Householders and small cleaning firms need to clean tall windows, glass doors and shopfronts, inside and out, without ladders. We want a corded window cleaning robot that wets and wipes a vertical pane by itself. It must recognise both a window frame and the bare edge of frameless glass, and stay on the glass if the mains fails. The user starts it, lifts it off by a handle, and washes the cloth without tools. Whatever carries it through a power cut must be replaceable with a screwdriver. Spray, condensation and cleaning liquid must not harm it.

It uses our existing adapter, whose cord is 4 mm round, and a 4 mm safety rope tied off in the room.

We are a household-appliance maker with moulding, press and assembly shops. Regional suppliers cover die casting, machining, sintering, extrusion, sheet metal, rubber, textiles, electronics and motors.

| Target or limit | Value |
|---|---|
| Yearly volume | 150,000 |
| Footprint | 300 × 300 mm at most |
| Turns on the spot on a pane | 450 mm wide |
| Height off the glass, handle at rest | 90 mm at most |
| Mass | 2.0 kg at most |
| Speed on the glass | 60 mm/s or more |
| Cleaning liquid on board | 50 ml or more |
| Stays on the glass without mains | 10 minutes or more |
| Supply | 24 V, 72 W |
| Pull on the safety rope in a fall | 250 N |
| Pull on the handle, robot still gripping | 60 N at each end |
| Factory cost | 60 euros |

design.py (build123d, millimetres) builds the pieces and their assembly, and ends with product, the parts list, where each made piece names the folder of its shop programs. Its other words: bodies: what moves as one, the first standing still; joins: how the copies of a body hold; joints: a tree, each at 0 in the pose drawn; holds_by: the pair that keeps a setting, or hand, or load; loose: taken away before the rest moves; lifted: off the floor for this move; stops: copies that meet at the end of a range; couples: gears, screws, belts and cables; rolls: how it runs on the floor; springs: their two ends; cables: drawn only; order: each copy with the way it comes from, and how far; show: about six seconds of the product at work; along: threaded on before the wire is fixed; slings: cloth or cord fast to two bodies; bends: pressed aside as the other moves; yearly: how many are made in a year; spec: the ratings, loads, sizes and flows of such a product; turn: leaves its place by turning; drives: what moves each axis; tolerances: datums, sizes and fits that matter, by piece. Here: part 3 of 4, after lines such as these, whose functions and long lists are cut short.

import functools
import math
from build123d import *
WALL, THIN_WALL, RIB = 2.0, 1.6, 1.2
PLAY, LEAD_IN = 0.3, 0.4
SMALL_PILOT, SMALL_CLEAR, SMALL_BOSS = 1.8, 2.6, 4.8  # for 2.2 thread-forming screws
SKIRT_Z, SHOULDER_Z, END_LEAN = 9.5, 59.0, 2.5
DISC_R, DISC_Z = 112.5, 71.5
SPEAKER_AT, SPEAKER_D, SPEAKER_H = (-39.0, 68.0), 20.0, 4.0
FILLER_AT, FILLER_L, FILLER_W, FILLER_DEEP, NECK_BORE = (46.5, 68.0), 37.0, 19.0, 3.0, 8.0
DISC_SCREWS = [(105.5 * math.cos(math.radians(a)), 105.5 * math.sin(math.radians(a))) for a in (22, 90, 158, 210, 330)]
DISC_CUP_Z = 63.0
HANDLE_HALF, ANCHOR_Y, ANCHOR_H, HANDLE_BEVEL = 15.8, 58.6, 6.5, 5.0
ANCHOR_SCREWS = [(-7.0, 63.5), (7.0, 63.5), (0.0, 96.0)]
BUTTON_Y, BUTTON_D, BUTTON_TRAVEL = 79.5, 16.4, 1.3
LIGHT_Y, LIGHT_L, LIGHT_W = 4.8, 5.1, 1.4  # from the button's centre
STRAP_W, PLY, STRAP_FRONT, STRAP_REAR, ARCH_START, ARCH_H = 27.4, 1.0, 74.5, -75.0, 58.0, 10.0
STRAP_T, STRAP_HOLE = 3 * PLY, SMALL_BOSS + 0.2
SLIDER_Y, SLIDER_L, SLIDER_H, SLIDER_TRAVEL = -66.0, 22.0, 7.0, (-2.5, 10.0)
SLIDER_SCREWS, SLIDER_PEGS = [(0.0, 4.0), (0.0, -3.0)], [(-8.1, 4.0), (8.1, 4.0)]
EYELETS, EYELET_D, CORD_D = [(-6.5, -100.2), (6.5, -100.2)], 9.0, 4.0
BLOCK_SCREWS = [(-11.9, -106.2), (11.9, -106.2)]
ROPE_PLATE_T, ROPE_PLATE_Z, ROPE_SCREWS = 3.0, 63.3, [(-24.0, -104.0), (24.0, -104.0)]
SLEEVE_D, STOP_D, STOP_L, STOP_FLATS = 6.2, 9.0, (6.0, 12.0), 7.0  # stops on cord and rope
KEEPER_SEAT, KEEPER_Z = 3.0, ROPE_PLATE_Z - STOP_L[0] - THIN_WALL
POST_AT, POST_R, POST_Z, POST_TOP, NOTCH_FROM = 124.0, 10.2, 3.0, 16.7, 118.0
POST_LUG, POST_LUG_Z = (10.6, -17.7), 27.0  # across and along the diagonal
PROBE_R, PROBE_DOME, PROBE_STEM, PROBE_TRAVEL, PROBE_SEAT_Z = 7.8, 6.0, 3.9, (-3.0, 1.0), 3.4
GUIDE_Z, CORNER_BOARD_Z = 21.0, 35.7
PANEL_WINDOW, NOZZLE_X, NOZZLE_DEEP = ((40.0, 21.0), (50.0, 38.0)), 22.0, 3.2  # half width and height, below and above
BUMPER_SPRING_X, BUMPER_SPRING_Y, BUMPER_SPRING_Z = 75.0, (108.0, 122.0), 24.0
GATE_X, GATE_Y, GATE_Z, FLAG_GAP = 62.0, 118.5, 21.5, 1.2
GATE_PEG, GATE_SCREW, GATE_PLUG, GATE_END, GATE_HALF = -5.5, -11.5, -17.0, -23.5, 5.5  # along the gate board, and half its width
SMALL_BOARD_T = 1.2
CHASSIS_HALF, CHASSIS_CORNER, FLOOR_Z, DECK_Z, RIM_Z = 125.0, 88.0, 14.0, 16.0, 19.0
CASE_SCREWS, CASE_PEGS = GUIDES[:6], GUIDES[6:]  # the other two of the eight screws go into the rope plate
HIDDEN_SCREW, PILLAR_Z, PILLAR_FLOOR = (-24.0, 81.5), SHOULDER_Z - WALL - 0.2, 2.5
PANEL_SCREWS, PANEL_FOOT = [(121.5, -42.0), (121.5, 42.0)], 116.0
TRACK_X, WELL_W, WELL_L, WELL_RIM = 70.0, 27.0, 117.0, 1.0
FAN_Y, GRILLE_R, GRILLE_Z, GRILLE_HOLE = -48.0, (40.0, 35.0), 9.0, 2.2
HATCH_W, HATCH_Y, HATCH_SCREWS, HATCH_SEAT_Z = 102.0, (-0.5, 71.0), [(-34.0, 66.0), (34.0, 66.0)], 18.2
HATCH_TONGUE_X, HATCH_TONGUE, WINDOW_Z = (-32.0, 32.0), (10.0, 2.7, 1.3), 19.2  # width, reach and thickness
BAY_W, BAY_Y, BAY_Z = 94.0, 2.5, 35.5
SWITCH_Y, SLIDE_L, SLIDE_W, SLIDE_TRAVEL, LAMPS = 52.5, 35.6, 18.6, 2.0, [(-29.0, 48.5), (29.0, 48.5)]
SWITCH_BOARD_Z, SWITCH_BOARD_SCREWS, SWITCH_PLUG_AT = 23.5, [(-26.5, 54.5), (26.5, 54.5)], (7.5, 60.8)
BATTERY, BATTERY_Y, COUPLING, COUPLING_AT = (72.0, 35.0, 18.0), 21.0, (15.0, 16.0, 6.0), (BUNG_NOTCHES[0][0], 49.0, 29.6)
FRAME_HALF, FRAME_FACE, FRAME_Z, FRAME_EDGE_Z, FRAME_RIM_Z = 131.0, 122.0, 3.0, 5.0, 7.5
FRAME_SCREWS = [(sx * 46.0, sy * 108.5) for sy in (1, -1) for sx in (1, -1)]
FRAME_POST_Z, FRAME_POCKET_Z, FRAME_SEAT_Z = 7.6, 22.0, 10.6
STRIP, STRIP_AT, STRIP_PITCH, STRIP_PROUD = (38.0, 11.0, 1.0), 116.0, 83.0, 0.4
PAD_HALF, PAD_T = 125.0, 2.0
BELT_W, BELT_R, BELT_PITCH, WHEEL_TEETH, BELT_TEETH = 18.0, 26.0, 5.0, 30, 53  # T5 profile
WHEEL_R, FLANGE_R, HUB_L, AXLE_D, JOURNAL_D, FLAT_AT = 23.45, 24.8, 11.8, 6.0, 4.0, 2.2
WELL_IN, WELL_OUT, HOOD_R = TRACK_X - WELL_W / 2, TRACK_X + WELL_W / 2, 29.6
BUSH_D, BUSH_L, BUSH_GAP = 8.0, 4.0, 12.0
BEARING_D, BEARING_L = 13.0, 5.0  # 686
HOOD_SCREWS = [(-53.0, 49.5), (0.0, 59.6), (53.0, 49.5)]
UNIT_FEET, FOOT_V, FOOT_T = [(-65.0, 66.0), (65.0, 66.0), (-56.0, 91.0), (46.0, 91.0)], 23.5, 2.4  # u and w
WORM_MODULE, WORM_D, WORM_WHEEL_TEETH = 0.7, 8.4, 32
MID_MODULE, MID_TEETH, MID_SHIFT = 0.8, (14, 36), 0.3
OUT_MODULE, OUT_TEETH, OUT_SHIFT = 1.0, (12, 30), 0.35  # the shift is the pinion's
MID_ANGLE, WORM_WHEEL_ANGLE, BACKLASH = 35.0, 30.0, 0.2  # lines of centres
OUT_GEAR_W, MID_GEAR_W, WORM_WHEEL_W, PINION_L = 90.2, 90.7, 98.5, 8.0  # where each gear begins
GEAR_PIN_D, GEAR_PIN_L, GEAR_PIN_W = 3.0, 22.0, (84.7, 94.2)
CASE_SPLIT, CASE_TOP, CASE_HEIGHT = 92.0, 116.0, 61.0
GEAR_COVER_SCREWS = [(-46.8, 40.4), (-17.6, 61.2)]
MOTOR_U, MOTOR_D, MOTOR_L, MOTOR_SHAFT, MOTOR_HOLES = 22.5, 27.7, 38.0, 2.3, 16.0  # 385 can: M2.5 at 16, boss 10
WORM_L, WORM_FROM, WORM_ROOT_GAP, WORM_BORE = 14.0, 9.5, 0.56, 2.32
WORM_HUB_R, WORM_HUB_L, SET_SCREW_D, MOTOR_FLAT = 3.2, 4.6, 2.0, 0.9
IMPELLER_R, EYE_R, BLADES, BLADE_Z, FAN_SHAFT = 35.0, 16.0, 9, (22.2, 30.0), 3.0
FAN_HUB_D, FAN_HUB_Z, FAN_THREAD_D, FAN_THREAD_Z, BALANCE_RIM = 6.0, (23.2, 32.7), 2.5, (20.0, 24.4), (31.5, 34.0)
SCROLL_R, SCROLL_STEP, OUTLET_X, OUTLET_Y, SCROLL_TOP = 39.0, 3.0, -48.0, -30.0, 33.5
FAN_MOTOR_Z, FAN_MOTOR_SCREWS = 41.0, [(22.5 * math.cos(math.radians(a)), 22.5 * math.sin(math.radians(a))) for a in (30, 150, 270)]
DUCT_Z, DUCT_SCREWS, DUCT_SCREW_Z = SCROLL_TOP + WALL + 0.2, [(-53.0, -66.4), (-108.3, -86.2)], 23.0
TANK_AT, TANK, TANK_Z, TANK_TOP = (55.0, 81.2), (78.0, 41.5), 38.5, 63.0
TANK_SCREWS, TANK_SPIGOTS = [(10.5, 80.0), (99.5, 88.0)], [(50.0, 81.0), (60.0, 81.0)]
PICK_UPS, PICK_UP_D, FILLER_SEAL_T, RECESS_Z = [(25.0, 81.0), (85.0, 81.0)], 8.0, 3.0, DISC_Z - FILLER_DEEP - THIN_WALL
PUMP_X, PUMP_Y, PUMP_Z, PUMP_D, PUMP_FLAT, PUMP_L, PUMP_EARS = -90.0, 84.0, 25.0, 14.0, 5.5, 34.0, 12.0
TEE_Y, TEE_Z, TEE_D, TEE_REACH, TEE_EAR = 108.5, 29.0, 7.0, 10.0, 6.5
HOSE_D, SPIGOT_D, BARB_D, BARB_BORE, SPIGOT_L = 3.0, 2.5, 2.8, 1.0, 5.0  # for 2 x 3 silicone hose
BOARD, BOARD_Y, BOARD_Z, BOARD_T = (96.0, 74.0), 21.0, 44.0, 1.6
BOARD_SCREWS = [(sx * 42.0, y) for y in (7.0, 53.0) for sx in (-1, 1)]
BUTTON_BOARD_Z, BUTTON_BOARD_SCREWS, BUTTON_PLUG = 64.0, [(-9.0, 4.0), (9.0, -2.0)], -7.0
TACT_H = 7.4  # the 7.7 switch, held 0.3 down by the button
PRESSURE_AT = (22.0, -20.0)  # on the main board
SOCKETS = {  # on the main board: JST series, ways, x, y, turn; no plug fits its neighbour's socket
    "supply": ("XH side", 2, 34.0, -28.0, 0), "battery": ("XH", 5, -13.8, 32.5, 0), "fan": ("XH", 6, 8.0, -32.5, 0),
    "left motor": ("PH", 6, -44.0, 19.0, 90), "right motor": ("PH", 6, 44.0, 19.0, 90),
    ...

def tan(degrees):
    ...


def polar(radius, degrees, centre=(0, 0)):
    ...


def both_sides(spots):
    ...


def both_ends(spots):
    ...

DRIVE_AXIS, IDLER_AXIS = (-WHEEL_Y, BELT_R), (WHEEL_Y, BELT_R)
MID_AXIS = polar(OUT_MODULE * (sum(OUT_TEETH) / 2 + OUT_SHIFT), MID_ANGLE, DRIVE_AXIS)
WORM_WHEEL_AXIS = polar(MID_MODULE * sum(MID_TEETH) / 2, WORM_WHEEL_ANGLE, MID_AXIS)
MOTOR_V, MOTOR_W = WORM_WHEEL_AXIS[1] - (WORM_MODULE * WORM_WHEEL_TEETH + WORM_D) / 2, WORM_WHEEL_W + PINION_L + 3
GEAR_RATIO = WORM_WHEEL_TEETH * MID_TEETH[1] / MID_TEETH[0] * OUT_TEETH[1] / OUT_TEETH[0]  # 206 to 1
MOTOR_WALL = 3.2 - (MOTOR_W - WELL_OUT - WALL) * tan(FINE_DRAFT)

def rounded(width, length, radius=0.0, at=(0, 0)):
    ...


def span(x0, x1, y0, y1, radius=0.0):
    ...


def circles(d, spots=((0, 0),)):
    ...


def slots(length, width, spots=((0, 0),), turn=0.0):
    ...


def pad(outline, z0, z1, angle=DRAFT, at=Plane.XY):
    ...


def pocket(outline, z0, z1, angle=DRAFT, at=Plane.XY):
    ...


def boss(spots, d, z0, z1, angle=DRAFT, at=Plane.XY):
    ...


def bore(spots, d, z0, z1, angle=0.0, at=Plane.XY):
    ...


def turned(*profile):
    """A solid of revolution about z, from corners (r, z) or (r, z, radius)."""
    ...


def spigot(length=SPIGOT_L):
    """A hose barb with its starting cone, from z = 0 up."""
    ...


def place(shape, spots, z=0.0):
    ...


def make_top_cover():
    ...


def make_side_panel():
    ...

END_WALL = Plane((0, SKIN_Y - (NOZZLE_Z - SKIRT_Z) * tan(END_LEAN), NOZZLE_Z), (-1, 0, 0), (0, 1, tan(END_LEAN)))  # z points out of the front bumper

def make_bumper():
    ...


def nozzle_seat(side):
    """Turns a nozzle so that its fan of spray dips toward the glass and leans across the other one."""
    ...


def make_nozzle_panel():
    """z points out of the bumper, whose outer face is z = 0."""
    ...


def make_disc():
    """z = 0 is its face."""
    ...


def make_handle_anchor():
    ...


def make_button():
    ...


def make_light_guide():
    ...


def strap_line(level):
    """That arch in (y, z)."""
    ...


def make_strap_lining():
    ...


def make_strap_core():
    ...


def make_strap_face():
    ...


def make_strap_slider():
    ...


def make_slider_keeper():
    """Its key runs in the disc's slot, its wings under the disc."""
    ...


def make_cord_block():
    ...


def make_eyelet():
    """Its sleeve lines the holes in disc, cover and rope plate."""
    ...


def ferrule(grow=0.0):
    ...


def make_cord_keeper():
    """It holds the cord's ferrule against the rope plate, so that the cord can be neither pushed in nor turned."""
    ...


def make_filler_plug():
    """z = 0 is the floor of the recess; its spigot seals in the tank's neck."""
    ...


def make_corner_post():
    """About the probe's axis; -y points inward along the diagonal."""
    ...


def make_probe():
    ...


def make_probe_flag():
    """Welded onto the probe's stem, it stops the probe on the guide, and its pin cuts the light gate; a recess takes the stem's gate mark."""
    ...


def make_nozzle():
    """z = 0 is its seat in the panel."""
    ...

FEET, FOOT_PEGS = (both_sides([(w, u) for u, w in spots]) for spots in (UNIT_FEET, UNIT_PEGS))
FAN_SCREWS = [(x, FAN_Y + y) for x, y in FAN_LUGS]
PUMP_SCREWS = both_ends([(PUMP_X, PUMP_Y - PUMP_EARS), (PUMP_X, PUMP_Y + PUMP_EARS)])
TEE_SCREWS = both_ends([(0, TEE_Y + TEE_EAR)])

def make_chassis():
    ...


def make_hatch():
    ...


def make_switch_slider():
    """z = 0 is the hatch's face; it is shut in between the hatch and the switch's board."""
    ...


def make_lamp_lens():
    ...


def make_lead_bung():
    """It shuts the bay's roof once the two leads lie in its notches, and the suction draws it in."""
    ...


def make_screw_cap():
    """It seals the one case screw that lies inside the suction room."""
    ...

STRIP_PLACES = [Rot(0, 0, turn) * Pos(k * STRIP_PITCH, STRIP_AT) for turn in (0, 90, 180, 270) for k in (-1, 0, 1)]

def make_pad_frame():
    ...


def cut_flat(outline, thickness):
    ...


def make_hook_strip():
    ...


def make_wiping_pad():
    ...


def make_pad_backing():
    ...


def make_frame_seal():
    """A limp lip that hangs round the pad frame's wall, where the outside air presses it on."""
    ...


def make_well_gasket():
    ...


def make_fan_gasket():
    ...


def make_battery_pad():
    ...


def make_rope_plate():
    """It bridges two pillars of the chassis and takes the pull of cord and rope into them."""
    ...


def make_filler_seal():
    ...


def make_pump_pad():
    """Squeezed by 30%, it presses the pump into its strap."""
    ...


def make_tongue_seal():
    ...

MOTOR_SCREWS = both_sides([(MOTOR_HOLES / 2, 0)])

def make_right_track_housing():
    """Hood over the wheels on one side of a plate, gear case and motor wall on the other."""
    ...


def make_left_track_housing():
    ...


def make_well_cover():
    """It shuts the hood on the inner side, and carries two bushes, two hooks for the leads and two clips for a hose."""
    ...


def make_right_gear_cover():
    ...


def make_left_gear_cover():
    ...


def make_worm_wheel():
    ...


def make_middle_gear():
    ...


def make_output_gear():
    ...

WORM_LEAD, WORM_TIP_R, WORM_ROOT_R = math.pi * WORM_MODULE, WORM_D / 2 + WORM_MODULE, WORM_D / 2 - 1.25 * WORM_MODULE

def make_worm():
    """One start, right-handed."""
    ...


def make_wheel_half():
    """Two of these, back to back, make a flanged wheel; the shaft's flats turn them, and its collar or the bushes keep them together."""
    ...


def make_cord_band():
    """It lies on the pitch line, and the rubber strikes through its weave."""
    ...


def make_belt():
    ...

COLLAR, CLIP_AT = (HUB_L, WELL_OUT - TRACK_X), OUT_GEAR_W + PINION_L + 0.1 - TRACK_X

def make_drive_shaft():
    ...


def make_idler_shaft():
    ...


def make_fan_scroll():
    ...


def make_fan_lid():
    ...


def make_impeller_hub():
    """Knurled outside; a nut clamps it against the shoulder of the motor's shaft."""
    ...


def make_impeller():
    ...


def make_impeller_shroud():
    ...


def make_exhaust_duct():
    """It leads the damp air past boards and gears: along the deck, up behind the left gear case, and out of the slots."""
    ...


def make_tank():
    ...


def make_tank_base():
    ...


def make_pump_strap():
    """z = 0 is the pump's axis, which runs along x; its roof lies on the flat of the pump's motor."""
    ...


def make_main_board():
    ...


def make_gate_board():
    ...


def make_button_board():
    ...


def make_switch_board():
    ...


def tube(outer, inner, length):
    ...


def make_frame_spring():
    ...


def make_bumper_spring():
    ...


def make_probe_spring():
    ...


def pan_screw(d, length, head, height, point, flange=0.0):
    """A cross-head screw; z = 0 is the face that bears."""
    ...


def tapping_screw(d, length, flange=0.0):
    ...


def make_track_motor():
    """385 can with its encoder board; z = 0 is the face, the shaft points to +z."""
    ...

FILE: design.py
def make_track_rotor():
    """The worm is pushed on up to the collar."""
    r, tail, collar = MOTOR_SHAFT / 2, -MOTOR_L - 3.5, WORM_FROM - WORM_HUB_L
    with BuildPart() as rotor:
        add(turned((0, 19), (r - 0.2, 19), (r, 18.7), (r, collar), (2.2, collar), (2.2, 2.8), (r, 2.8), (r, -6), (10.2, -6), (10.2, 7 - MOTOR_L), (r, 7 - MOTOR_L), (r, tail), (6.5, tail), (6.5, tail - 2.5), (0, tail - 2.5)))
        pocket(span(MOTOR_FLAT, r, -r, r), collar, 19, 0)
    return rotor.part


def make_fan_motor():
    """Base with its driver, bearing tube and wound core; z = 0 is the mounting face."""
    with BuildPart() as motor:
        add(turned((2.05, -6), (5, -6), (5, 0), (26, 0), (26, 1.2), (19, 1.2), (19, 2.6), (5, 2.6), (5, 4.5), (15.2, 4.5), (15.2, 13), (2.05, 13)))
        bore(FAN_MOTOR_SCREWS, SMALL_CLEAR, 0, 1.2)
    return motor.part


def make_fan_rotor():
    with BuildPart() as rotor:
        (end, step), shoulder, r, thread = (z - FAN_MOTOR_Z for z in FAN_THREAD_Z), FAN_HUB_Z[1] - FAN_MOTOR_Z, FAN_SHAFT / 2 - 0.01, FAN_THREAD_D / 2
        add(turned((0, end), (thread - 0.3, end), (thread, end + 0.3), (thread, step), (r, step + 0.4), (r, shoulder), (2, shoulder), (2, 13.6), (15.6, 13.6), (15.6, 3.6), (18, 3.6), (18, 15, 1), (0, 15)))
        bore([polar(10, turn) for turn in range(0, 360, 60)], 5, 13.6, 15)
    return rotor.part


def make_fan_nut():
    with BuildPart() as nut:
        with BuildSketch():
            RegularPolygon(2.5, 6, major_radius=False)
            Circle(FAN_THREAD_D / 2, mode=Mode.SUBTRACT)
        extrude(amount=2)
    return nut.part


def make_pump():
    """Its axis is x; the inlet is above the outlet."""
    with BuildPart() as pump:
        boss([(0, 0)], PUMP_D, -PUMP_L / 2, PUMP_L / 2, 0, Plane.YZ)
        pocket([span(-PUMP_D, PUMP_D, way * PUMP_FLAT, way * PUMP_D) for way in (1, -1)], -PUMP_L / 2, 8.5, 0, Plane.YZ)
        add([Plane.YZ * barb for barb in place(spigot(), [(0, -3), (0, 3)], PUMP_L / 2)])
        bore([(0, -3), (0, 3)], BARB_BORE, PUMP_L / 2, PUMP_L / 2 + SPIGOT_L, at=Plane.YZ)
    return pump.part


def make_pick_up():
    with BuildPart() as ball:
        Sphere(PICK_UP_D / 2)
        add(spigot(PICK_UP_D / 2 + SPIGOT_L))
        bore([(0, 0)], BARB_BORE, -PICK_UP_D, 2 * PICK_UP_D)
    return ball.part


def make_hose_tee():
    """Its valve lies under the upright inlet, and is not drawn."""
    with BuildPart() as tee:
        pad(rounded(TEE_D, TEE_D, 1), -TEE_D / 2, TEE_REACH - SPIGOT_L, 0)
        pad(slots(TEE_EAR + 5, 5, [(0, TEE_EAR / 2)], 90), -TEE_D / 2, THIN_WALL - TEE_D / 2, 0)
        bore([(0, TEE_EAR)], SMALL_CLEAR, -TEE_D, 0)
        add([Rot(0, turn, 0) * spigot(TEE_REACH) for turn in (-90, 0, 90)])
        bore([(0, 0)], BARB_BORE, -TEE_REACH, TEE_REACH, at=Plane.YZ)
        bore([(0, 0)], BARB_BORE + 0.2, 0, TEE_REACH)
    return tee.part


def make_cord_stop():
    return cut_flat(ferrule() - circles(CORD_D, EYELETS[:1]), STOP_L[0])


def make_bush():
    outer, inner = BUSH_D / 2, JOURNAL_D / 2
    return turned((inner + PLAY, 0), (outer - PLAY, 0), (outer, PLAY), (outer, BUSH_L - PLAY), (outer - PLAY, BUSH_L), (inner + PLAY, BUSH_L), (inner, BUSH_L - PLAY), (inner, PLAY))


def plug_size(series, ways):
    """Length, depth and height of a JST socket with its plug in it."""
    return {"ZH": (1.5 * ways + 1.5, 3.5, 6), "PH": (2 * ways + 1.9, 4.5, 8), "XH": (2.5 * ways + 2.4, 5.75, 9.8), "PH side": (2 * ways + 1.9, 9.6, 4.8), "XH side": (2.5 * ways + 2.4, 14, 6.1)}[series]

def plug(series, ways):
    """It stands on its row of pins; a side entry opens toward -y."""
    length, depth, height = plug_size(series, ways)
    with BuildPart() as body:
        if "side" in series:
            pad(span(-length / 2, length / 2, 1.4, 3.4 - depth), 0, height, 0)
            pad(span(0.4 - length / 2, length / 2 - 0.4, 3.4 - depth, 1.4 - depth), 0.3, height - 0.3, 0)
        else:
            pad(rounded(length, depth), 0, height - 2, 0)
            pad(rounded(length - 0.8, depth - 0.8), height - 2, height, 0)
            pocket(span(-1, 1, depth / 2 - 0.6, depth), 2, height, 0)
    return body.part


def make_light_gate():
    with BuildPart() as gate:
        pad(rounded(5.5, 2.6), 0, 4.8, 0)
        pocket(rounded(3, 4), 1.2, 4.8, 0)
    return gate.part


def make_tact_switch():
    with BuildPart() as switch:
        pad(rounded(6.2, 6.2, 0.3), 0, 2.6, 0)
        bore([(0, 0)], 3.1, 2.6, 1.9 - BUTTON_TRAVEL)
    return switch.part


def make_slide_switch():
    with BuildPart() as switch:
        pad(rounded(8.6, 4.3), 0, 4.7, 0)
        pocket(rounded(2.05 + SLIDE_TRAVEL, 2.1), 4.7, 2.7, 0)
    return switch.part


def make_pressure_sensor():
    with BuildPart() as sensor:
        pad(rounded(7, 7, 0.4), 0, 3.5, 0)
        boss([(0, 0)], 3, 3.5, 8, 0)
        bore([(0, 0)], 1, 8, 3)
    return sensor.part


def make_speaker():
    r = SPEAKER_D / 2
    return turned((0, -0.8), (r - 2, -0.8), (r - 1.2, 0), (r, 0), (r, -2.4), (5.5, -2.4), (5.5, -SPEAKER_H), (0, -SPEAKER_H))


# ---------------------------------------------------------------- where the copies stand

SIDES = {"right": 1, "left": -1}
ENDS = {"front": Rot(0, 0, 0), "rear": Rot(0, 0, 180)}
CORNERS = {name: Rot(0, 0, turn) * Pos(POST_AT, POST_AT) * Rot(0, 0, -45) for name, turn in (("front right", 0), ("front left", 90), ("rear left", 180), ("rear right", 270))}
CORNER_BOARDS = [corner * Pos(0, 0, CORNER_BOARD_Z + SMALL_BOARD_T) * Rot(0, 180, 0) for corner in CORNERS.values()]
BUMPER_BOARDS = [end * Pos(side * GATE_X, GATE_Y, GATE_Z) for end in ENDS.values() for side in (1, -1)]
PICK_UP_Z = TANK_Z + THIN_WALL + PICK_UP_D / 2
BALLS = [Pos(x, y, PICK_UP_Z) * Rot(0, math.copysign(45, TANK_AT[0] - x), 0) for x, y in PICK_UPS]
ON_SWITCH_PLUG = Pos(*SWITCH_PLUG_AT, SWITCH_BOARD_Z + SMALL_BOARD_T) * Rot(0, 0, 90)
NOZZLES = [end * Location(END_WALL) * Pos(0, 0, -NOZZLE_DEEP) * nozzle_seat(side) for end in ENDS.values() for side in (1, -1)]
ON_DISC, ON_FAN, FLIP = Pos(0, 0, DISC_Z), Pos(0, FAN_Y), Rot(0, 180, 0)
ON_BOARD, ON_BUTTON_BOARD = Pos(0, BOARD_Y, BOARD_Z + BOARD_T), Pos(0, BUTTON_Y, BUTTON_BOARD_Z)


def unit(side, spot=(0, 0), w=0.0, turn=0.0):
    """A place in a track unit; the left unit is the mirror image of the right."""
    return Rot(0, 0, 90 - side * 90) * Location(Plane.YZ) * Pos(side * spot[0], spot[1], w) * Rot(0, 0, 90 + side * (turn - 90))


def units(spots, w, turn=0.0):
    return [unit(side, spot, w, turn) for side in SIDES.values() for spot in spots]


def meshing(turn, teeth, line):
    """The turn of a gear whose mate stands at `turn`, in direction `line` from that mate; teeth are (the mate's, its own)."""
    return line + 180 + 180 / teeth[1] - (turn - line) * teeth[0] / teeth[1]


MID_TURN = meshing(0, OUT_TEETH[::-1], MID_ANGLE)
WORM_WHEEL_TURN = meshing(MID_TURN, MID_TEETH[::-1], WORM_WHEEL_ANGLE)
TOOTH_FROM_FACE = MOTOR_U - WORM_WHEEL_AXIS[0] - math.radians(WORM_WHEEL_TURN - 270) * WORM_MODULE * WORM_WHEEL_TEETH / 2
ROTOR_TURN = Rot(0, 0, -360 * (TOOTH_FROM_FACE - WORM_FROM) / WORM_LEAD % 360)
MOTORS = [Location(Plane((side * MOTOR_W, MOTOR_U, MOTOR_V), (0, 0, 1), (0, -1, 0))) for side in SIDES.values()]
WHEELS = [spot for side in SIDES.values() for spot in (unit(side, DRIVE_AXIS, TRACK_X), unit(side, IDLER_AXIS, TRACK_X, 180 / WHEEL_TEETH))]
BUSHES = [(IDLER_AXIS, TRACK_X + BUSH_GAP), (DRIVE_AXIS, TRACK_X - BUSH_GAP - BUSH_L), (IDLER_AXIS, TRACK_X - BUSH_GAP - BUSH_L)]


def sockets(series, ways):
    return [ON_BOARD * Pos(x, y) * Rot(0, 0, turn) for *kind, x, y, turn in SOCKETS.values() if kind == [series, ways]]


def from_below(shape, spots, z):
    return [Pos(x, y, z) * FLIP * shape for x, y in spots]


if __name__ == "__main__":
    big, small, long = tapping_screw(2.9, 9.5), tapping_screw(2.2, 6.5), tapping_screw(2.2, 16)
    frame_screw, motor_screw, rope_screw = tapping_screw(2.9, 9.5, flange=9), pan_screw(2.5, 6, 5, 2.1, 0.3), pan_screw(3, 6, 5.6, 2.4, 0.35)
    bumper, side_panel, nozzle_panel, nozzle = make_bumper(), make_side_panel(), make_nozzle_panel(), make_nozzle()
    post, probe, flag, gate_board, gate = make_corner_post(), make_probe(), make_probe_flag(), make_gate_board(), make_light_gate()
    probe_spring, bumper_spring, strip = make_probe_spring(), make_bumper_spring(), make_hook_strip()
    well_cover, belt, wheel_half, worm = make_well_cover(), make_belt(), make_wheel_half(), make_worm()
    drive_shaft, idler_shaft, track_motor, track_rotor = make_drive_shaft(), make_idler_shaft(), make_track_motor(), make_track_rotor()
    output_gear, middle_gear, worm_wheel = make_output_gear(), make_middle_gear(), make_worm_wheel()
    bush, outer_ring, inner_ring = make_bush(), tube(BEARING_D, 8.6, BEARING_L), tube(8.2, AXLE_D, BEARING_L)
    pin = turned((0, 0), (1.2, 0), (1.5, 0.3), (1.5, GEAR_PIN_L - 0.3), (1.2, GEAR_PIN_L), (0, GEAR_PIN_L))
    set_screw = turned((0, -3), (0.75, -3), (1, -2.75), (1, 0), (0.45, 0), (0.45, -1.1), (0, -1.1))
    clip = cut_flat(circles(9) - circles(4) - span(0, 5, -1.6, 1.6), 0.7)
    pump, pump_strap, tee, pick_up, cord_band = make_pump(), make_pump_strap(), make_hose_tee(), make_pick_up(), make_cord_band()
    ph2, ph3, ph4, ph5, ph6, side3, side4, zh3 = *(plug("PH", ways) for ways in range(2, 7)), plug("PH side", 3), plug("PH side", 4), plug("ZH", 3)
    assembly = Compound(children=[
        Location() * make_chassis(),  # Chassis-1
        Location() * make_top_cover(),  # Top cover-1
        *[end * side_panel for end in ENDS.values()],  # Side panel
        ON_DISC * make_disc(),  # Disc-1
        ON_DISC * make_handle_anchor(),  # Handle anchor-1
        ON_DISC * Pos(0, BUTTON_Y) * make_button(),  # Button-1
        ON_DISC * Pos(0, BUTTON_Y + LIGHT_Y, ANCHOR_H) * make_light_guide(),  # Light guide-1
        ON_DISC * make_strap_face(),  # Strap face-1
        ON_DISC * make_strap_core(),  # Strap core-1
        ON_DISC * make_strap_lining(),  # Strap lining-1
        ON_DISC * Pos(0, SLIDER_Y) * make_strap_slider(),  # Strap slider-1
        ON_DISC * Pos(0, SLIDER_Y) * make_slider_keeper(),  # Slider keeper-1
        ON_DISC * make_cord_block(),  # Cord block-1
        *place(make_eyelet(), EYELETS, DISC_Z),  # Eyelet
        Pos(0, 0, ROPE_PLATE_Z) * make_rope_plate(),  # Rope plate-1
        Pos(0, 0, ROPE_PLATE_Z - STOP_L[0]) * make_cord_stop(),  # Cord stop-1
        Location() * make_cord_keeper(),  # Cord keeper-1
        Pos(*EYELETS[1], ROPE_PLATE_Z - STOP_L[1]) * tube(STOP_D, CORD_D, STOP_L[1]),  # Rope stop-1
        Pos(*FILLER_AT, RECESS_Z - FILLER_SEAL_T) * make_filler_seal(),  # Filler seal-1
        ON_DISC * Pos(*FILLER_AT, -FILLER_DEEP) * make_filler_plug(),  # Filler plug-1
        ON_DISC * Pos(*SPEAKER_AT, -WALL) * make_speaker(),  # Speaker-1
        ON_BUTTON_BOARD * Pos(0, 0, -SMALL_BOARD_T) * make_button_board(),  # Button board-1
        ON_BUTTON_BOARD * make_tact_switch(),  # Tact switch-1
        ON_BUTTON_BOARD * Pos(0, 0, 2) * cut_flat(circles(2.9), TACT_H - 2),  # Tact plunger-1
        ON_BUTTON_BOARD * Pos(0, BUTTON_PLUG) * side4,  # Button plug-1
        *[end * bumper for end in ENDS.values()],  # Bumper
        *[end * Location(END_WALL) * nozzle_panel for end in ENDS.values()],  # Nozzle panel
        *[spot * nozzle for spot in NOZZLES],  # Nozzle
        *[spot * Pos(0, 0, -6.1) * tube(6, SPIGOT_D, 2.5) for spot in NOZZLES],  # Hose tie
        *[end * Pos(side * BUMPER_SPRING_X, BUMPER_SPRING_Y[0], BUMPER_SPRING_Z) * Rot(-90, 0, 0) * bumper_spring for end in ENDS.values() for side in (1, -1)],  # Bumper spring
        *[corner * post for corner in CORNERS.values()],  # Corner post
        *[corner * probe for corner in CORNERS.values()],  # Edge probe
        *[corner * Pos(0, 0, GUIDE_Z - PROBE_TRAVEL[0]) * flag for corner in CORNERS.values()],  # Probe flag
        *[corner * Pos(0, 0, PROBE_SEAT_Z) * probe_spring for corner in CORNERS.values()],  # Probe spring
        *[spot * gate_board for spot in CORNER_BOARDS + BUMPER_BOARDS],  # Gate board
        *[spot * Pos(0, 0, SMALL_BOARD_T) * gate for spot in CORNER_BOARDS + BUMPER_BOARDS],  # Light gate
        *[spot * Pos(0, GATE_PLUG, SMALL_BOARD_T) * side3 for spot in CORNER_BOARDS + BUMPER_BOARDS],  # Gate plug
        Location() * make_pad_frame(),  # Pad frame-1
        *[spot * Pos(0, 0, FRAME_Z - STRIP_PROUD) * strip for spot in STRIP_PLACES],  # Hook strip
        Location() * make_wiping_pad(),  # Wiping pad-1
        Pos(0, 0, PAD_T) * make_pad_backing(),  # Pad backing-1
        Location() * make_frame_seal(),  # Frame seal-1
        *place(make_frame_spring(), FRAME_SCREWS, FRAME_SEAT_Z),  # Frame spring
        Pos(*HIDDEN_SCREW, FLOOR_Z) * make_screw_cap(),  # Screw cap-1
        Location() * make_hatch(),  # Hatch-1
        Pos(-SLIDE_TRAVEL / 2, SWITCH_Y, FLOOR_Z) * make_switch_slider(),  # Switch slider-1
        *place(make_lamp_lens(), LAMPS, FLOOR_Z),  # Lamp lens
        Pos(0, SWITCH_Y, SWITCH_BOARD_Z + SMALL_BOARD_T) * FLIP * make_switch_board(),  # Switch board-1
        Pos(0, SWITCH_Y, SWITCH_BOARD_Z) * FLIP * make_slide_switch(),  # Slide switch-1
        Pos(-SLIDE_TRAVEL / 2, SWITCH_Y, SWITCH_BOARD_Z - 2.7) * FLIP * cut_flat(rounded(2, 2), 6),  # Slide knob-1
        ON_SWITCH_PLUG * plug("PH side", 5),  # Switch plug-1
        Pos(0, BATTERY_Y, BAY_Z - BATTERY[2]) * cut_flat(rounded(*BATTERY[:2], 3), BATTERY[2]),  # Battery-1
        Pos(*COUPLING_AT) * Pos(0, 0, -COUPLING[2] / 2) * cut_flat(rounded(*COUPLING[:2], 0.5), COUPLING[2]),  # Battery coupling-1
        *place(make_tongue_seal(), [(x, -3) for x in HATCH_TONGUE_X], WINDOW_Z),  # Tongue seal
        Pos(0, BATTERY_Y, DECK_Z) * make_battery_pad(),  # Battery pad-1
        Pos(0, 0, BAY_Z + WALL) * make_lead_bung(),  # Lead bung-1
        unit(1) * make_right_track_housing(),  # Right track housing-1
        unit(-1, turn=180) * make_left_track_housing(),  # Left track housing-1
        unit(1) * make_right_gear_cover(),  # Right gear cover-1
        unit(-1, turn=180) * make_left_gear_cover(),  # Left gear cover-1
        *[unit(side, turn=90 - 90 * side) * well_cover for side in SIDES.values()],  # Well cover
        *place(make_well_gasket(), both_sides([(TRACK_X, 0)]), DECK_Z),  # Well gasket
        *[spot * belt for spot in units([(0, BELT_R)], TRACK_X)],  # Track belt
        *[spot * cord_band for spot in units([(0, BELT_R)], TRACK_X)],  # Cord band
        *[wheel * Rot(turn, 0, 0) * wheel_half for wheel in WHEELS for turn in (0, 180)],  # Wheel half
        *[wheel * drive_shaft for wheel in WHEELS[::2]],  # Drive shaft
        *[wheel * idler_shaft for wheel in WHEELS[1::2]],  # Idler shaft
        *[unit(side, axis, w) * bush for side in SIDES.values() for axis, w in BUSHES],  # Bush
        *[spot * outer_ring for spot in units([DRIVE_AXIS], WELL_OUT)],  # Bearing outer ring
        *[spot * inner_ring for spot in units([DRIVE_AXIS], WELL_OUT)],  # Bearing inner ring
        *[spot * output_gear for spot in units([DRIVE_AXIS], OUT_GEAR_W)],  # Output gear
        *[spot * clip for spot in units([DRIVE_AXIS], TRACK_X + CLIP_AT)],  # Gear clip
        *[spot * middle_gear for spot in units([MID_AXIS], MID_GEAR_W, MID_TURN)],  # Middle gear
        *[spot * worm_wheel for spot in units([WORM_WHEEL_AXIS], WORM_WHEEL_W, WORM_WHEEL_TURN)],  # Worm wheel
        *[unit(side, axis, w) * pin for side in SIDES.values() for axis, w in zip((MID_AXIS, WORM_WHEEL_AXIS), GEAR_PIN_W)],  # Gear pin
        *[motor * track_motor for motor in MOTORS],  # Track motor
        *[motor * ROTOR_TURN * track_rotor for motor in MOTORS],  # Track rotor
        *[motor * ROTOR_TURN * Pos(0, 0, WORM_FROM) * worm for motor in MOTORS],  # Worm
        *[motor * ROTOR_TURN * Pos(MOTOR_FLAT + 3, 0, WORM_FROM - WORM_HUB_L / 2) * Rot(0, 90, 0) * set_screw for motor in MOTORS],  # Worm set screw
        ON_FAN * Pos(0, 0, DECK_Z) * make_fan_gasket(),  # Fan gasket-1
        ON_FAN * make_fan_scroll(),  # Fan scroll-1
        ON_FAN * make_fan_lid(),  # Fan lid-1
        ON_FAN * make_impeller(),  # Impeller-1
        ON_FAN * make_impeller_hub(),  # Impeller hub-1
        ON_FAN * make_impeller_shroud(),  # Impeller shroud-1
        ON_FAN * Pos(0, 0, FAN_MOTOR_Z) * make_fan_motor(),  # Fan motor-1
        ON_FAN * Pos(0, 0, FAN_MOTOR_Z) * make_fan_rotor(),  # Fan rotor-1
        ON_FAN * Pos(0, 0, FAN_HUB_Z[0]) * FLIP * make_fan_nut(),  # Fan nut-1
        Location() * make_exhaust_duct(),  # Exhaust duct-1
        Location() * make_tank(),  # Tank-1
        Location() * make_tank_base(),  # Tank base-1
        *[ball * pick_up for ball in BALLS],  # Pick-up
        *place(make_pump_pad(), both_ends([(PUMP_X, PUMP_Y)]), DECK_Z),  # Pump pad
        *[end * Pos(PUMP_X, PUMP_Y, PUMP_Z) * pump for end in ENDS.values()],  # Pump
        *[end * Pos(PUMP_X, PUMP_Y, PUMP_Z) * pump_strap for end in ENDS.values()],  # Pump strap
        *[end * Pos(0, TEE_Y, TEE_Z) * tee for end in ENDS.values()],  # Hose tee
        Pos(0, BOARD_Y, BOARD_Z) * make_main_board(),  # Main board-1
        ON_BOARD * Pos(*PRESSURE_AT) * make_pressure_sensor(),  # Pressure sensor-1
        sockets("XH side", 2)[0] * plug("XH side", 2),  # Supply plug-1
        sockets("XH", 5)[0] * plug("XH", 5),  # Battery plug-1
        sockets("XH", 6)[0] * plug("XH", 6),  # Fan plug-1
        *[spot * ph2 for spot in sockets("PH", 2)],  # Two-way plug
        *[spot * ph3 for spot in sockets("PH", 3)],  # Sensor plug
        *[spot * zh3 for spot in sockets("ZH", 3)],  # Bumper plug
        sockets("ZH", 2)[0] * plug("ZH", 2),  # Speaker plug-1
        sockets("PH", 4)[0] * ph4,  # Four-way plug-1
        sockets("PH", 5)[0] * ph5,  # Five-way plug-1
        *[spot * ph6 for spot in sockets("PH", 6)],  # Motor plug
        *from_below(big, CASE_SCREWS + [HIDDEN_SCREW], PILLAR_Z - PILLAR_FLOOR),  # Case screw
        *from_below(rope_screw, ROPE_SCREWS, ROPE_PLATE_Z - PILLAR_FLOOR),  # Rope plate screw
        *from_below(big, HATCH_SCREWS, HATCH_SEAT_Z - 1.7),  # Hatch screw
        *from_below(frame_screw, FRAME_SCREWS, FRAME_POST_Z),  # Frame screw
        *place(big, FEET, FOOT_V + FOOT_T),  # Track screw
        *place(big, FAN_SCREWS, SCROLL_TOP + WALL),  # Fan screw
        *place(big, TANK_SCREWS, TANK_Z + THIN_WALL),  # Tank screw
        *from_below(small, both_ends(PANEL_SCREWS), FLOOR_Z - WALL),  # Panel screw
        *from_below(small, DISC_SCREWS, DISC_CUP_Z - THIN_WALL),  # Disc screw
        *from_below(small, ANCHOR_SCREWS, DISC_Z - WALL),  # Anchor screw
        *from_below(small, [(x, SLIDER_Y + y) for x, y in SLIDER_SCREWS], DISC_Z - WALL),  # Slider screw
        *from_below(long, BLOCK_SCREWS, ROPE_PLATE_Z - KEEPER_SEAT),  # Cord block screw
        *from_below(small, [(x, BUTTON_Y + y) for x, y in BUTTON_BOARD_SCREWS], BUTTON_BOARD_Z - SMALL_BOARD_T),  # Button board screw
        *place(small, SWITCH_BOARD_SCREWS, SWITCH_BOARD_Z + SMALL_BOARD_T),  # Switch board screw
        *place(small, BOARD_SCREWS, BOARD_Z + BOARD_T),  # Main board screw
        *place(small, PUMP_SCREWS, PUMP_Z + 1),  # Pump screw
        *place(small, TEE_SCREWS, TEE_Z - TEE_D / 2 + THIN_WALL),  # Tee screw
        *place(small, DUCT_SCREWS, DUCT_SCREW_Z + THIN_WALL),  # Duct screw
        *place(ON_FAN * small, FAN_MOTOR_SCREWS, FAN_MOTOR_Z + 1.2),  # Fan motor screw
        *[corner * Pos(x, y, POST_LUG_Z + WALL) * small for corner in CORNERS.values() for x, y in both_sides([POST_LUG])],  # Post screw
        *[spot * Pos(0, GATE_SCREW) * FLIP * small for spot in CORNER_BOARDS],  # Gate screw
        *[spot * Pos(0, GATE_SCREW, SMALL_BOARD_T) * small for spot in BUMPER_BOARDS],  # Gate screw
        *[spot * FLIP * small for spot in units(HOOD_SCREWS, WELL_IN - WALL)],  # Hood screw
        *[spot * small for spot in units(GEAR_COVER_SCREWS, CASE_SPLIT + WALL)],  # Gear cover screw
        *[motor * Pos(x, y, MOTOR_WALL) * motor_screw for motor in MOTORS for x, y in MOTOR_SCREWS],  # Motor screw
    ])

# ---------------------------------------------------------------- the product

UP, DOWN = [0, 0, 1], [0, 0, -1]
WHITE, SILVER, GREY, LIGHT_GREY, BLACK = "#f1f1f5 plastic", "#d6d6da paint", "#a8a8aa paint", "#a9acae plastic", "black plastic"


def made(name, material, finish, **more):
    return {name: {"folder": name.lower().replace(" ", "_"), "material": material, "finish": finish, **more}}


def bought(names, what, **more):
    return {name: {"bought": what, **more} for name in names.split(", ")}


def copies(name, *numbers):
    return [f"{name}-{number}" for number in numbers]


def run(name, last, first=1):
    return copies(name, *range(first, last + 1))


def share(name, k, each):
    """The k-th lot of so many copies."""
    return run(name, k * each, (k - 1) * each + 1)


def put(what, way=None, travel=30):
    return {"put": what if isinstance(what, list) else what.split(", "), **({"from": list(way), "travel": travel} if way else {})}


def fitted(group, steps, way, travel):
    return [{"group": group, "steps": steps}, put("@" + group, way, travel)]


def course(corners, radius):
    """Points and directions along straight runs, with a bend at each corner."""
    spots = [Vector(*corner) for corner in corners]
    ways = [(b - a).normalized() for a, b in zip(spots, spots[1:])]
    through = [(spots[0], ways[0])]
    for spot, before, after in zip(spots[1:], ways, ways[1:]):
        reach = radius * tan(before.get_angle(after) / 2)
        through += [(point, way) for point, way in ((spot - before * reach, before), (spot + after * reach, after)) if (point - through[-1][0]).length > 1]
    return (through[:-1] if (spots[-1] - through[-1][0]).length <= 1 else through) + [(spots[-1], ways[-1])]


def cable(d, finish, through, start="frame", end="frame"):
    bodies = [start] + ["frame"] * (len(through) - 2) + [end]
    return {"d": d, "finish": finish, "through": [[body, list(point), list(way)] for body, (point, way) in zip(bodies, through)]}


def lead(d, finish, *corners, bend=3.1, **ends):
    """A cord or hose, with bends of so many diameters."""
    return cable(d, finish, course(corners, bend * d), **ends)


def harness(cores, d, *corners, **ends):
    """Single cores, laid round one course."""
    ring = d / 2 / math.sin(math.pi / cores)
    through = course(corners, 3.1 * d + 2 * ring)
    across = [Plane((0, 0, 0), z_dir=through[0][1]).x_dir * ring]
    for (_, before), (_, after) in zip(through, through[1:]):
        across.append(across[-1].rotate(Axis((0, 0, 0), before.cross(after)), before.get_angle(after)) if before.get_angle(after) > 0.1 else across[-1])
    return [cable(d, f"{colour} rubber", [(point + side.rotate(Axis((0, 0, 0), way), 360 * k / cores), way) for (point, way), side in zip(through, across)], **ends)
            for k, colour in enumerate(("red", "black", "yellow", "white", "blue", "green")[:cores])]


def stitching(side):
    # the stitches along one edge of the strap, as one strand
    arch = Wire(strap_line(STRAP_T).edges())
    spots = [(arch @ (k / 20), arch % (k / 20)) for k in range(3, 18)]
    return cable(0.5, "#e6c596 fabric", [(Vector(side * (STRAP_W / 2 - 2), at.X, DISC_Z + at.Y + 0.15), Vector(0, way.X, way.Y)) for at, way in spots])


def into(name, z):
    """The last two corners of a lead that drops into its plug on the main board."""
    series, ways, x, y, _ = SOCKETS[name]
    return (x, BOARD_Y + y, z), (x, BOARD_Y + y, BOARD_Z + BOARD_T + plug_size(series, ways)[2])


def plug_mouth(board):
    return tuple((board * Pos(0, GATE_PLUG - 8.2, SMALL_BOARD_T + 2.4)).position)


def hooked(side, y, z):
    """Two corners that take a lead inward through a well cover's hook."""
    return [(side * (WELL_IN - WALL / 2 + reach), y, z) for reach in (5.5, -5.5)]


def corner_lead(k, name, *between):
    x, y, z = plug_mouth(CORNER_BOARDS[k])
    riser = math.copysign(99.5, x), math.copysign(99.5, y)
    return harness(3, 0.9, (x, y, z), (*riser, z), (*riser, LOW_RUN), *between, *into(name + " corner", LOW_RUN), start=name.split()[0] + " bumper")


def bumper_lead(k, name, height, *between, low=()):
    x, y, z = plug_mouth(BUMPER_BOARDS[k])
    floor = [(x, y - math.copysign(4, y)), *low]
    return harness(3, 0.9, (x, y, z), *[(*spot, z) for spot in floor], (*floor[-1], height), *between, *into(name + " bumper", height))


def track_bodies(name, k):
    wheels = share("Wheel half", k, 4)
    return {f"{name} drive wheel": wheels[:2] + [f"{piece}-{k}" for piece in ("Drive shaft", "Bearing inner ring", "Output gear", "Gear clip")], f"{name} idler": wheels[2:] + [f"Idler shaft-{k}"],
            f"{name} middle gear": [f"Middle gear-{k}"], f"{name} worm wheel": [f"Worm wheel-{k}"], f"{name} rotor": [f"Track rotor-{k}", f"Worm-{k}", f"Worm set screw-{k}"]}


def track_joints(name, side):
    hinge = lambda joint, body, axis, w: {"name": f"{name} {joint}", "type": "hinge", "on": "frame", "moves": f"{name} {body}", "at": [side * w, *axis], "axis": [-1, 0, 0]}
    return [hinge("track", "drive wheel", DRIVE_AXIS, TRACK_X), hinge("idler", "idler", IDLER_AXIS, TRACK_X), hinge("middle gear", "middle gear", MID_AXIS, MID_GEAR_W + 6),
            hinge("worm wheel", "worm wheel", WORM_WHEEL_AXIS, WORM_WHEEL_W + 6), hinge("rotor", "rotor", (MOTOR_U, MOTOR_V), MOTOR_W) | {"axis": [0, 1, 0]}]


def track_couples(name, k):
    return [*({"follows": f"{name} idler", "drive": f"{name} track", "between": copies("Wheel half", half + 2, half), "belt": f"Track belt-{k}"} for half in (4 * k - 3, 4 * k - 2)),
            {"follows": f"{name} middle gear", "drive": f"{name} track", "ratio": -OUT_TEETH[1] / OUT_TEETH[0], "between": [f"Middle gear-{k}", f"Output gear-{k}"]},
            {"follows": f"{name} worm wheel", "drive": f"{name} middle gear", "ratio": -MID_TEETH[1] / MID_TEETH[0], "between": [f"Worm wheel-{k}", f"Middle gear-{k}"]},
            {"follows": f"{name} rotor", "drive": f"{name} worm wheel", "ratio": WORM_WHEEL_TEETH, "between": [f"Worm-{k}", f"Worm wheel-{k}"]}]


def track_joins(name, k):
    housing, bushes = f"{name.title()} track housing-1", share("Bush", k, 3)
    pressed = [(housing, piece) for piece in (f"Bearing outer ring-{k}", bushes[0], *share("Gear pin", k, 2))] + [(f"Well cover-{k}", piece) for piece in bushes[1:]]
    pressed += [(f"Drive shaft-{k}", f"Bearing inner ring-{k}")]
    return [[a, b, "press"] for a, b in pressed] + [[f"Gear clip-{k}", f"Drive shaft-{k}", "snap"], [f"Well gasket-{k}", "Chassis-1", "glue"], [f"Track belt-{k}", f"Cord band-{k}", "overmould"]]

def track_steps(name, k):
    out, inward = (SIDES[name], 0, 0), (-SIDES[name], 0, 0)
    wheels, bushes, pins = share("Wheel half", k, 4), share("Bush", k, 3), share("Gear pin", k, 2)
    steps = [put(f"{name.title()} track housing-1"), put(f"Bearing outer ring-{k}, Bearing inner ring-{k}", inward, 40), put(bushes[:1], inward, 40),
             put(f"Drive shaft-{k}, Idler shaft-{k}", inward, 60), put(wheels[::2], inward, 40), *fitted(f"{name} belt", [put(f"Cord band-{k}"), put(f"Track belt-{k}") | {"in_place": "poured"}], inward, 40), put(wheels[1::2], inward, 30),
             *fitted(f"{name} well cover", [put(f"Well cover-{k}"), put(bushes[1:], out, 10)], inward, 15), put(share("Hood screw", k, 3), inward, 15),
             put(f"Output gear-{k}", out, 40), put(f"Gear clip-{k}", (0, -1, 0), 9), put(pins[:1], out, 40), put(f"Middle gear-{k}", out, 40),
             *fitted(f"{name} motor", [put(f"Track motor-{k}, Track rotor-{k}"), put(f"Worm-{k}", (0, -1, 0), 20), put(f"Worm set screw-{k}", Plane(MOTORS[k - 1] * ROTOR_TURN).x_dir, 5)], (0, 1, 0), 55), put(share("Motor screw", k, 2), (0, -1, 0), 8),
             put(pins[1:], out, 30), put(f"Worm wheel-{k}", out, 30), put(f"{name.title()} gear cover-1", out, 35), put(share("Gear cover screw", k, 2), out, 35)]
    return [put(f"Well gasket-{k}", UP, 50), *fitted(f"{name} track unit", steps, UP, 70), put(share("Track screw", k, 4), UP, 50)]


def gate_steps(k, parts_side, way):
    return [*fitted(f"gate board {k}", [put(f"Gate board-{k}"), put(f"Light gate-{k}, Gate plug-{k}", parts_side, 10)], way, 45), put(f"Gate screw-{k}", way, 45)]


def bumper_steps(name, k):
    ahead = 1 if name == "front" else -1
    normal = Vector(0, ahead, tan(END_LEAN)).normalized()
    steps = [put(f"Bumper-{k}"), put(f"Nozzle panel-{k}", -normal, 20), put(share("Nozzle", k, 2), normal, 20), put(share("Hose tie", k, 2)) | {"in_place": "tied"}]
    for n in (2 * k - 1, 2 * k):
        sensor = [put(f"Corner post-{n}"), put(f"Probe spring-{n}", DOWN, 20), put(f"Edge probe-{n}", DOWN, 35), put(f"Probe flag-{n}", UP, 20), *gate_steps(n, DOWN, UP)]
        steps += [*fitted(f"corner sensor {n}", sensor, DOWN, 45), put(share("Post screw", n, 2), UP, 45)]
    return fitted(f"{name} bumper unit", steps, UP, 70)


MAIN_BOARD_PLUGS = ["Supply plug-1", "Battery plug-1", "Fan plug-1", "Four-way plug-1", "Five-way plug-1", "Speaker plug-1", *run("Two-way plug", 2), *run("Sensor plug", 4), *run("Bumper plug", 4), *run("Motor plug", 2)]
LOW_RUN, HIGH_RUN, HOSE, HOSE_X = 60.2, 63.4, "clear", WELL_IN - WALL - HOSE_D / 2 - 0.8
INLET_Z, OUTLET_Z, NIPPLE_X, SPIGOT_Z = PUMP_Z + 3, PUMP_Z - 3, PUMP_X + PUMP_L / 2 + SPIGOT_L, TANK_Z - SPIGOT_L
CORD_Z, FAN_LEAD = BOARD_Z + BOARD_T + 3, polar(22.5, 60, (0, FAN_Y))
SWITCH_MOUTH = tuple((ON_SWITCH_PLUG * Pos(0, -8.2, 2.4)).position)
TRACK_SPEED = 6000 * 6 / GEAR_RATIO

product = {
    "name": "Window cleaning robot",
    "yearly": 150000,
    "pieces": {
        **made("Chassis", "PC-ABS", LIGHT_GREY), **made("Top cover", "ABS", WHITE), **made("Side panel", "ABS", WHITE), **made("Bumper", "ABS", WHITE),
        **made("Disc", "ABS", SILVER), **made("Handle anchor", "PC-ABS", GREY), **made("Button", "ABS", GREY), **made("Light guide", "PC", "#39404a plastic"),
        **made("Strap face", "leather", "#d3a468 leather"), **made("Strap lining", "leather", "#d3a468 leather"), **made("Strap core", "fabric", "#c39458 fabric"),  # synthetic leather round polyester webbing
        **made("Strap slider", "PC-ABS", GREY), **made("Slider keeper", "acetal (POM)", BLACK), **made("Cord block", "PC-ABS", GREY), **made("Eyelet", "TPE", "#a2a2a4 rubber"), **made("Cord keeper", "PC-ABS", BLACK),
        **made("Rope plate", "structural steel S355", "zinc steel", threads=[{"male": False, "d": 3, "pitch": 0.5, "from": [x, y, 0], "to": [x, y, ROPE_PLATE_T]} for x, y in ROPE_SCREWS]),
        **made("Filler plug", "silicone", "#b4b4b6 rubber"), **made("Filler seal", "foam", "black foam"), **made("Tongue seal", "foam", "black foam"), **made("Pump pad", "foam", "black foam"),
        **made("Nozzle panel", "ABS", "#77787c plastic"), **made("Nozzle", "acetal (POM)", "#55565a plastic"),
        **made("Corner post", "ABS", "#b5b5b5 plastic"), **made("Edge probe", "acetal (POM)", "#b5b5b5 plastic"), **made("Probe flag", "acetal (POM)", BLACK),
        **made("Probe spring", "stainless steel 304", "stainless steel"), **made("Bumper spring", "stainless steel 304", "stainless steel"), **made("Frame spring", "stainless steel 304", "stainless steel"),
        **made("Pad frame", "ABS", "#9a9ea2 plastic"), **made("Hook strip", "fabric", "#45474f fabric"), **made("Wiping pad", "fabric", "#b9b9bb fabric"), **made("Pad backing", "fabric", "#8e9094 fabric"),  # nylon hook tape, knitted microfibre and loop velour; the overlock round the pad's edges is not drawn
        **made("Frame seal", "rubber EPDM", "black rubber"), **made("Lead bung", "rubber EPDM", "black rubber"),  # 50 Shore A
        **made("Well gasket", "foam", "black foam"), **made("Fan gasket", "foam", "black foam"), **made("Battery pad", "foam", "black foam"),  # soft closed-cell sponge
        **made("Screw cap", "silicone", "grey rubber"), **made("Hatch", "PC-ABS", LIGHT_GREY), **made("Switch slider", "ABS", "#b3121f plastic"), **made("Lamp lens", "PC", "#2c2f33 plastic"),
        **made("Right track housing", "PBT-GF30", BLACK), **made("Left track housing", "PBT-GF30", BLACK), **made("Well cover", "PBT-GF30", BLACK),
        **made("Right gear cover", "PBT-GF30", BLACK), **made("Left gear cover", "PBT-GF30", BLACK),
        **made("Track belt", "rubber EPDM", "#3b3d40 rubber"), **made("Wheel half", "PC", "#c4c4c2 plastic"),
        **made("Drive shaft", "stainless steel 303", "stainless steel"), **made("Idler shaft", "stainless steel 303", "stainless steel"),
        **made("Worm", "free-cutting steel 11SMnPb30", "steel", threads=[{"male": False, "d": SET_SCREW_D, "pitch": 0.4, "from": [WORM_HUB_R, 0, -WORM_HUB_L / 2], "to": [0, 0, -WORM_HUB_L / 2]}]),
        **made("Worm wheel", "acetal (POM)", "white plastic"), **made("Middle gear", "PA6", "#e6dfc8 plastic"), **made("Output gear", "sintered steel", "steel"),  # the gears run in grease
        **made("Fan scroll", "PC-ABS", BLACK), **made("Fan lid", "PC-ABS", BLACK), **made("Impeller", "PBT-GF30", "#d9d4c3 plastic"), **made("Impeller shroud", "PBT-GF30", "#d9d4c3 plastic"),
        **made("Impeller hub", "brass C360", "brass"), **made("Exhaust duct", "PC-ABS", BLACK),
        **made("Tank", "PP", "#dfe8ee plastic"), **made("Tank base", "PP", "#dfe8ee plastic"), **made("Pump strap", "PP", BLACK),
        **made("Main board", "FR4", "green"), **made("Gate board", "FR4", "green"), **made("Button board", "FR4", "green"), **made("Switch board", "FR4", "green"),
        **bought("Track motor", TRACK_MOTOR := "brushed DC motor 385, 24 V 4 W 6000 rpm, with Hall encoder and suppression capacitors", finish="zinc steel", material="steel", grams=50,
                 threads=[{"male": False, "d": 2.5, "pitch": 0.45, "from": [x, y, 0], "to": [x, y, -3.6]} for x, y in MOTOR_SCREWS]),
        **bought("Track rotor", TRACK_MOTOR, finish="steel", material="steel", grams=25),
        **bought("Fan motor", FAN_MOTOR := "brushless outrunner fan motor 11 to 26 V 35 W 20000 rpm, with speed-regulating driver that draws 4 A at most, Hall speed sensor, two ball bearings and stepped shaft with an M2.5 end", finish=BLACK, material="steel", grams=62),
        **bought("Fan rotor", FAN_MOTOR, finish="zinc steel", material="steel", grams=30,
                 threads=[{"male": True, "d": FAN_THREAD_D, "pitch": 0.45, "from": [0, 0, FAN_THREAD_Z[1] - FAN_MOTOR_Z], "to": [0, 0, FAN_THREAD_Z[0] - FAN_MOTOR_Z]}]),
        **bought("Pump", "diaphragm water pump 3.3 V 0.7 W 1 bar with check valves, flat-sided motor", finish="zinc steel", material="plastic", grams=14),
        **bought("Hose tee", "hose tee for 2 mm bore with mounting ear and sprung anti-drip valve, opens at 0.1 bar", finish="white plastic", material="PP", grams=0.6),  # on the pane the tank stands 0.022 bar above the lower nozzles
        **bought("Cord band", "endless woven polyester belt carcass 16 x 0.8, 264.7 long", finish="#d8d2bd fabric", material="fabric", grams=3),  # 0.3 short of the wheels' girth, for 20 N of tension
        **bought("Hose tie", "cable tie 2.5 mm", finish="white plastic", material="PA6", grams=0.1),  # it clamps the hose and keeps the nozzle in; drawn without the hose's wall and its head
        **bought("Pick-up", "weighted pick-up strainer, 8 mm stainless ball with barb for 2 mm bore", finish="stainless steel", material="stainless steel", grams=2, rattles=True),  # it hangs on its hose and falls to the tank's lowest corner; the mesh is not drawn
        **bought("Battery coupling", "in-line plug pair, 5-way, 3 A a contact, keyed", finish="white plastic", material="PA6", grams=1.3),
        **bought("Battery", "lithium battery pack 4S 14.8 V 0.65 Ah, 10 C, with protection, balancer and thermistor", finish="#1f4fd0 plastic", material="plastic", grams=74),
        **bought("Speaker", "speaker 20 mm 8 ohm 1 W", finish=BLACK, material="steel", grams=3),
        **bought("Tact switch", TACT := "long-travel tact switch KSC9, 6.2 x 6.2 x 7.7, with its own return spring", finish=BLACK, material="plastic", grams=0.15),
        **bought("Tact plunger", TACT, finish="black rubber", material="silicone", grams=0.05),
        **bought("Slide switch, Slide knob", "slide switch OS102011MS2Q with detent", finish="steel", material="plastic", grams=0.25),
        **bought("Light gate", "slotted optical switch GP1S094HCZ0F, 3 mm gap", finish=BLACK, material="plastic", grams=0.1),
        **bought("Pressure sensor", "gauge pressure sensor XGZP6859D, 3.3 V, -5 kPa", finish=BLACK, material="plastic", grams=0.4),
        **bought("Cord stop", "strain relief ferrule with two flats, crimped on the 24 V 3 A adapter's cord", finish="aluminium", material="aluminium", grams=0.8),
        **bought("Rope stop", "stop sleeve swaged on the 4 mm safety rope", finish="aluminium", material="aluminium", grams=1.7),
        **bought("Bush", "sintered bronze bush 4 x 8 x 4", finish="bronze", material="bronze", grams=1),
        **bought("Bearing outer ring, Bearing inner ring", "BEARING 686"), **bought("Worm set screw", "ISO4026 M2x3"), **bought("Gear pin", "ISO2338 3x22"), **bought("Gear clip", "DIN6799 4"),  # the bearing has rubber seals (2RS)
        **bought("Motor screw", "ISO7045 M2.5x6"), **bought("Rope plate screw", "ISO7045 M3x6"), **bought("Fan nut", "ISO4032 M2.5"),  # these and the set screws have a locking patch
        **{name: {"bought": f"JST {kind} socket with keyed plug", "finish": "white plastic", "material": "PA6", "grams": 0.6} for name, kind in (
            ("Supply plug", "XH 2-way side"), ("Battery plug", "XH 5-way"), ("Fan plug", "XH 6-way"), ("Two-way plug", "PH 2-way"), ("Sensor plug", "PH 3-way"), ("Four-way plug", "PH 4-way"),
            ("Five-way plug", "PH 5-way"), ("Switch plug", "PH 5-way side"), ("Motor plug", "PH 6-way"), ("Gate plug", "PH 3-way side"), ("Button plug", "PH 4-way side"),
            ("Bumper plug", "ZH 3-way"), ("Speaker plug", "ZH 2-way"))},
        **bought("Case screw, Track screw, Fan screw, Tank screw", "TAPPING 2.9x9.5"), **bought("Hatch screw", "TAPPING 2.9x9.5", finish="blackened steel"), **bought("Cord block screw", "TAPPING 2.2x16"),
        **bought("Frame screw", "washer-head tapping screw 2.9 x 9.5", finish="blackened steel", material="stainless steel", grams=1, threads=[{"male": True, "d": 2.9, "pitch": -1.3, "from": [0, 0, 0], "to": [0, 0, -9.5]}]),
        **bought("Panel screw, Disc screw, Anchor screw, Slider screw, Button board screw, Switch board screw, Main board screw, Pump screw, Tee screw, Duct screw, Fan motor screw, Post screw, Gate screw, Hood screw, Gear cover screw", "TAPPING 2.2x6.5"),
    },
    "bodies": {
        "frame": ["Chassis-1"],
        **track_bodies("right", 1), **track_bodies("left", 2),
        "impeller": ["Impeller-1", "Impeller hub-1", "Impeller shroud-1", "Fan rotor-1", "Fan nut-1"],
        "pad": ["Pad frame-1", *run("Hook strip", 12)],
        "cloth": ["Wiping pad-1", "Pad backing-1"],
        **{f"{name} bumper": [f"Bumper-{k}", f"Nozzle panel-{k}", *share("Post screw", k, 4), *(copy for piece in ("Nozzle", "Hose tie", "Corner post", "Probe spring", "Gate board", "Light gate", "Gate plug", "Gate screw") for copy in share(piece, k, 2))] for k, name in enumerate(ENDS, 1)},
        **{f"{name} probe": [f"Edge probe-{k}", f"Probe flag-{k}"] for k, name in enumerate(CORNERS, 1)},
        "slider": ["Strap slider-1", "Slider keeper-1", *run("Slider screw", 2)],
        "button": ["Button-1", "Light guide-1", "Tact plunger-1"],
        "switch": ["Switch slider-1", "Slide knob-1"],
    },
    # The welds are ultrasonic, the tank's is made on a hot plate; the ridges that melt away are not drawn
    "joins": [
        *track_joins("right", 1), *track_joins("left", 2),
        ["Impeller shroud-1", "Impeller-1", "weld"], ["Impeller-1", "Impeller hub-1", "overmould"], ["Fan gasket-1", "Chassis-1", "glue"], ["Tank-1", "Tank base-1", "weld"],
        ["Frame seal-1", "Chassis-1", "press"], ["Lead bung-1", "Chassis-1", "press"], ["Battery pad-1", "Hatch-1", "glue"], ["Speaker-1", "Disc-1", "glue"],
        ["Strap face-1", "Strap core-1", "sew"], ["Strap core-1", "Strap lining-1", "sew"], ["Wiping pad-1", "Pad backing-1", "sew"],
        ["Filler plug-1", "Tank-1", "press"], ["Screw cap-1", "Chassis-1", "press"], ["Light guide-1", "Button-1", "glue"], ["Button-1", "Tact plunger-1", "press"], ["Filler seal-1", "Disc-1", "glue"],
        *[[strip, "Pad frame-1", "glue"] for strip in run("Hook strip", 12)],
        *[join for k in (1, 2) for join in ([f"Lamp lens-{k}", "Hatch-1", "glue"], *([f"{foam}-{k}", "Chassis-1", "glue"] for foam in ("Tongue seal", "Pump pad")), [f"Nozzle panel-{k}", f"Bumper-{k}", "weld"])],
        *[join for k in (1, 2, 3, 4) for join in ([f"Nozzle-{k}", f"Nozzle panel-{(k + 1) // 2}", "press"], [f"Hose tie-{k}", f"Nozzle-{k}", "tie"], [f"Probe flag-{k}", f"Edge probe-{k}", "weld"])],
        *[[f"{part}-{k}", f"Gate board-{k}", "solder"] for k in range(1, 9) for part in ("Light gate", "Gate plug")],
        *[[part, "Main board-1", "solder"] for part in MAIN_BOARD_PLUGS + ["Pressure sensor-1"]],
        *[[part, "Button board-1", "solder"] for part in ("Tact switch-1", "Button plug-1")], *[[part, "Switch board-1", "solder"] for part in ("Slide switch-1", "Switch plug-1")],
    ],
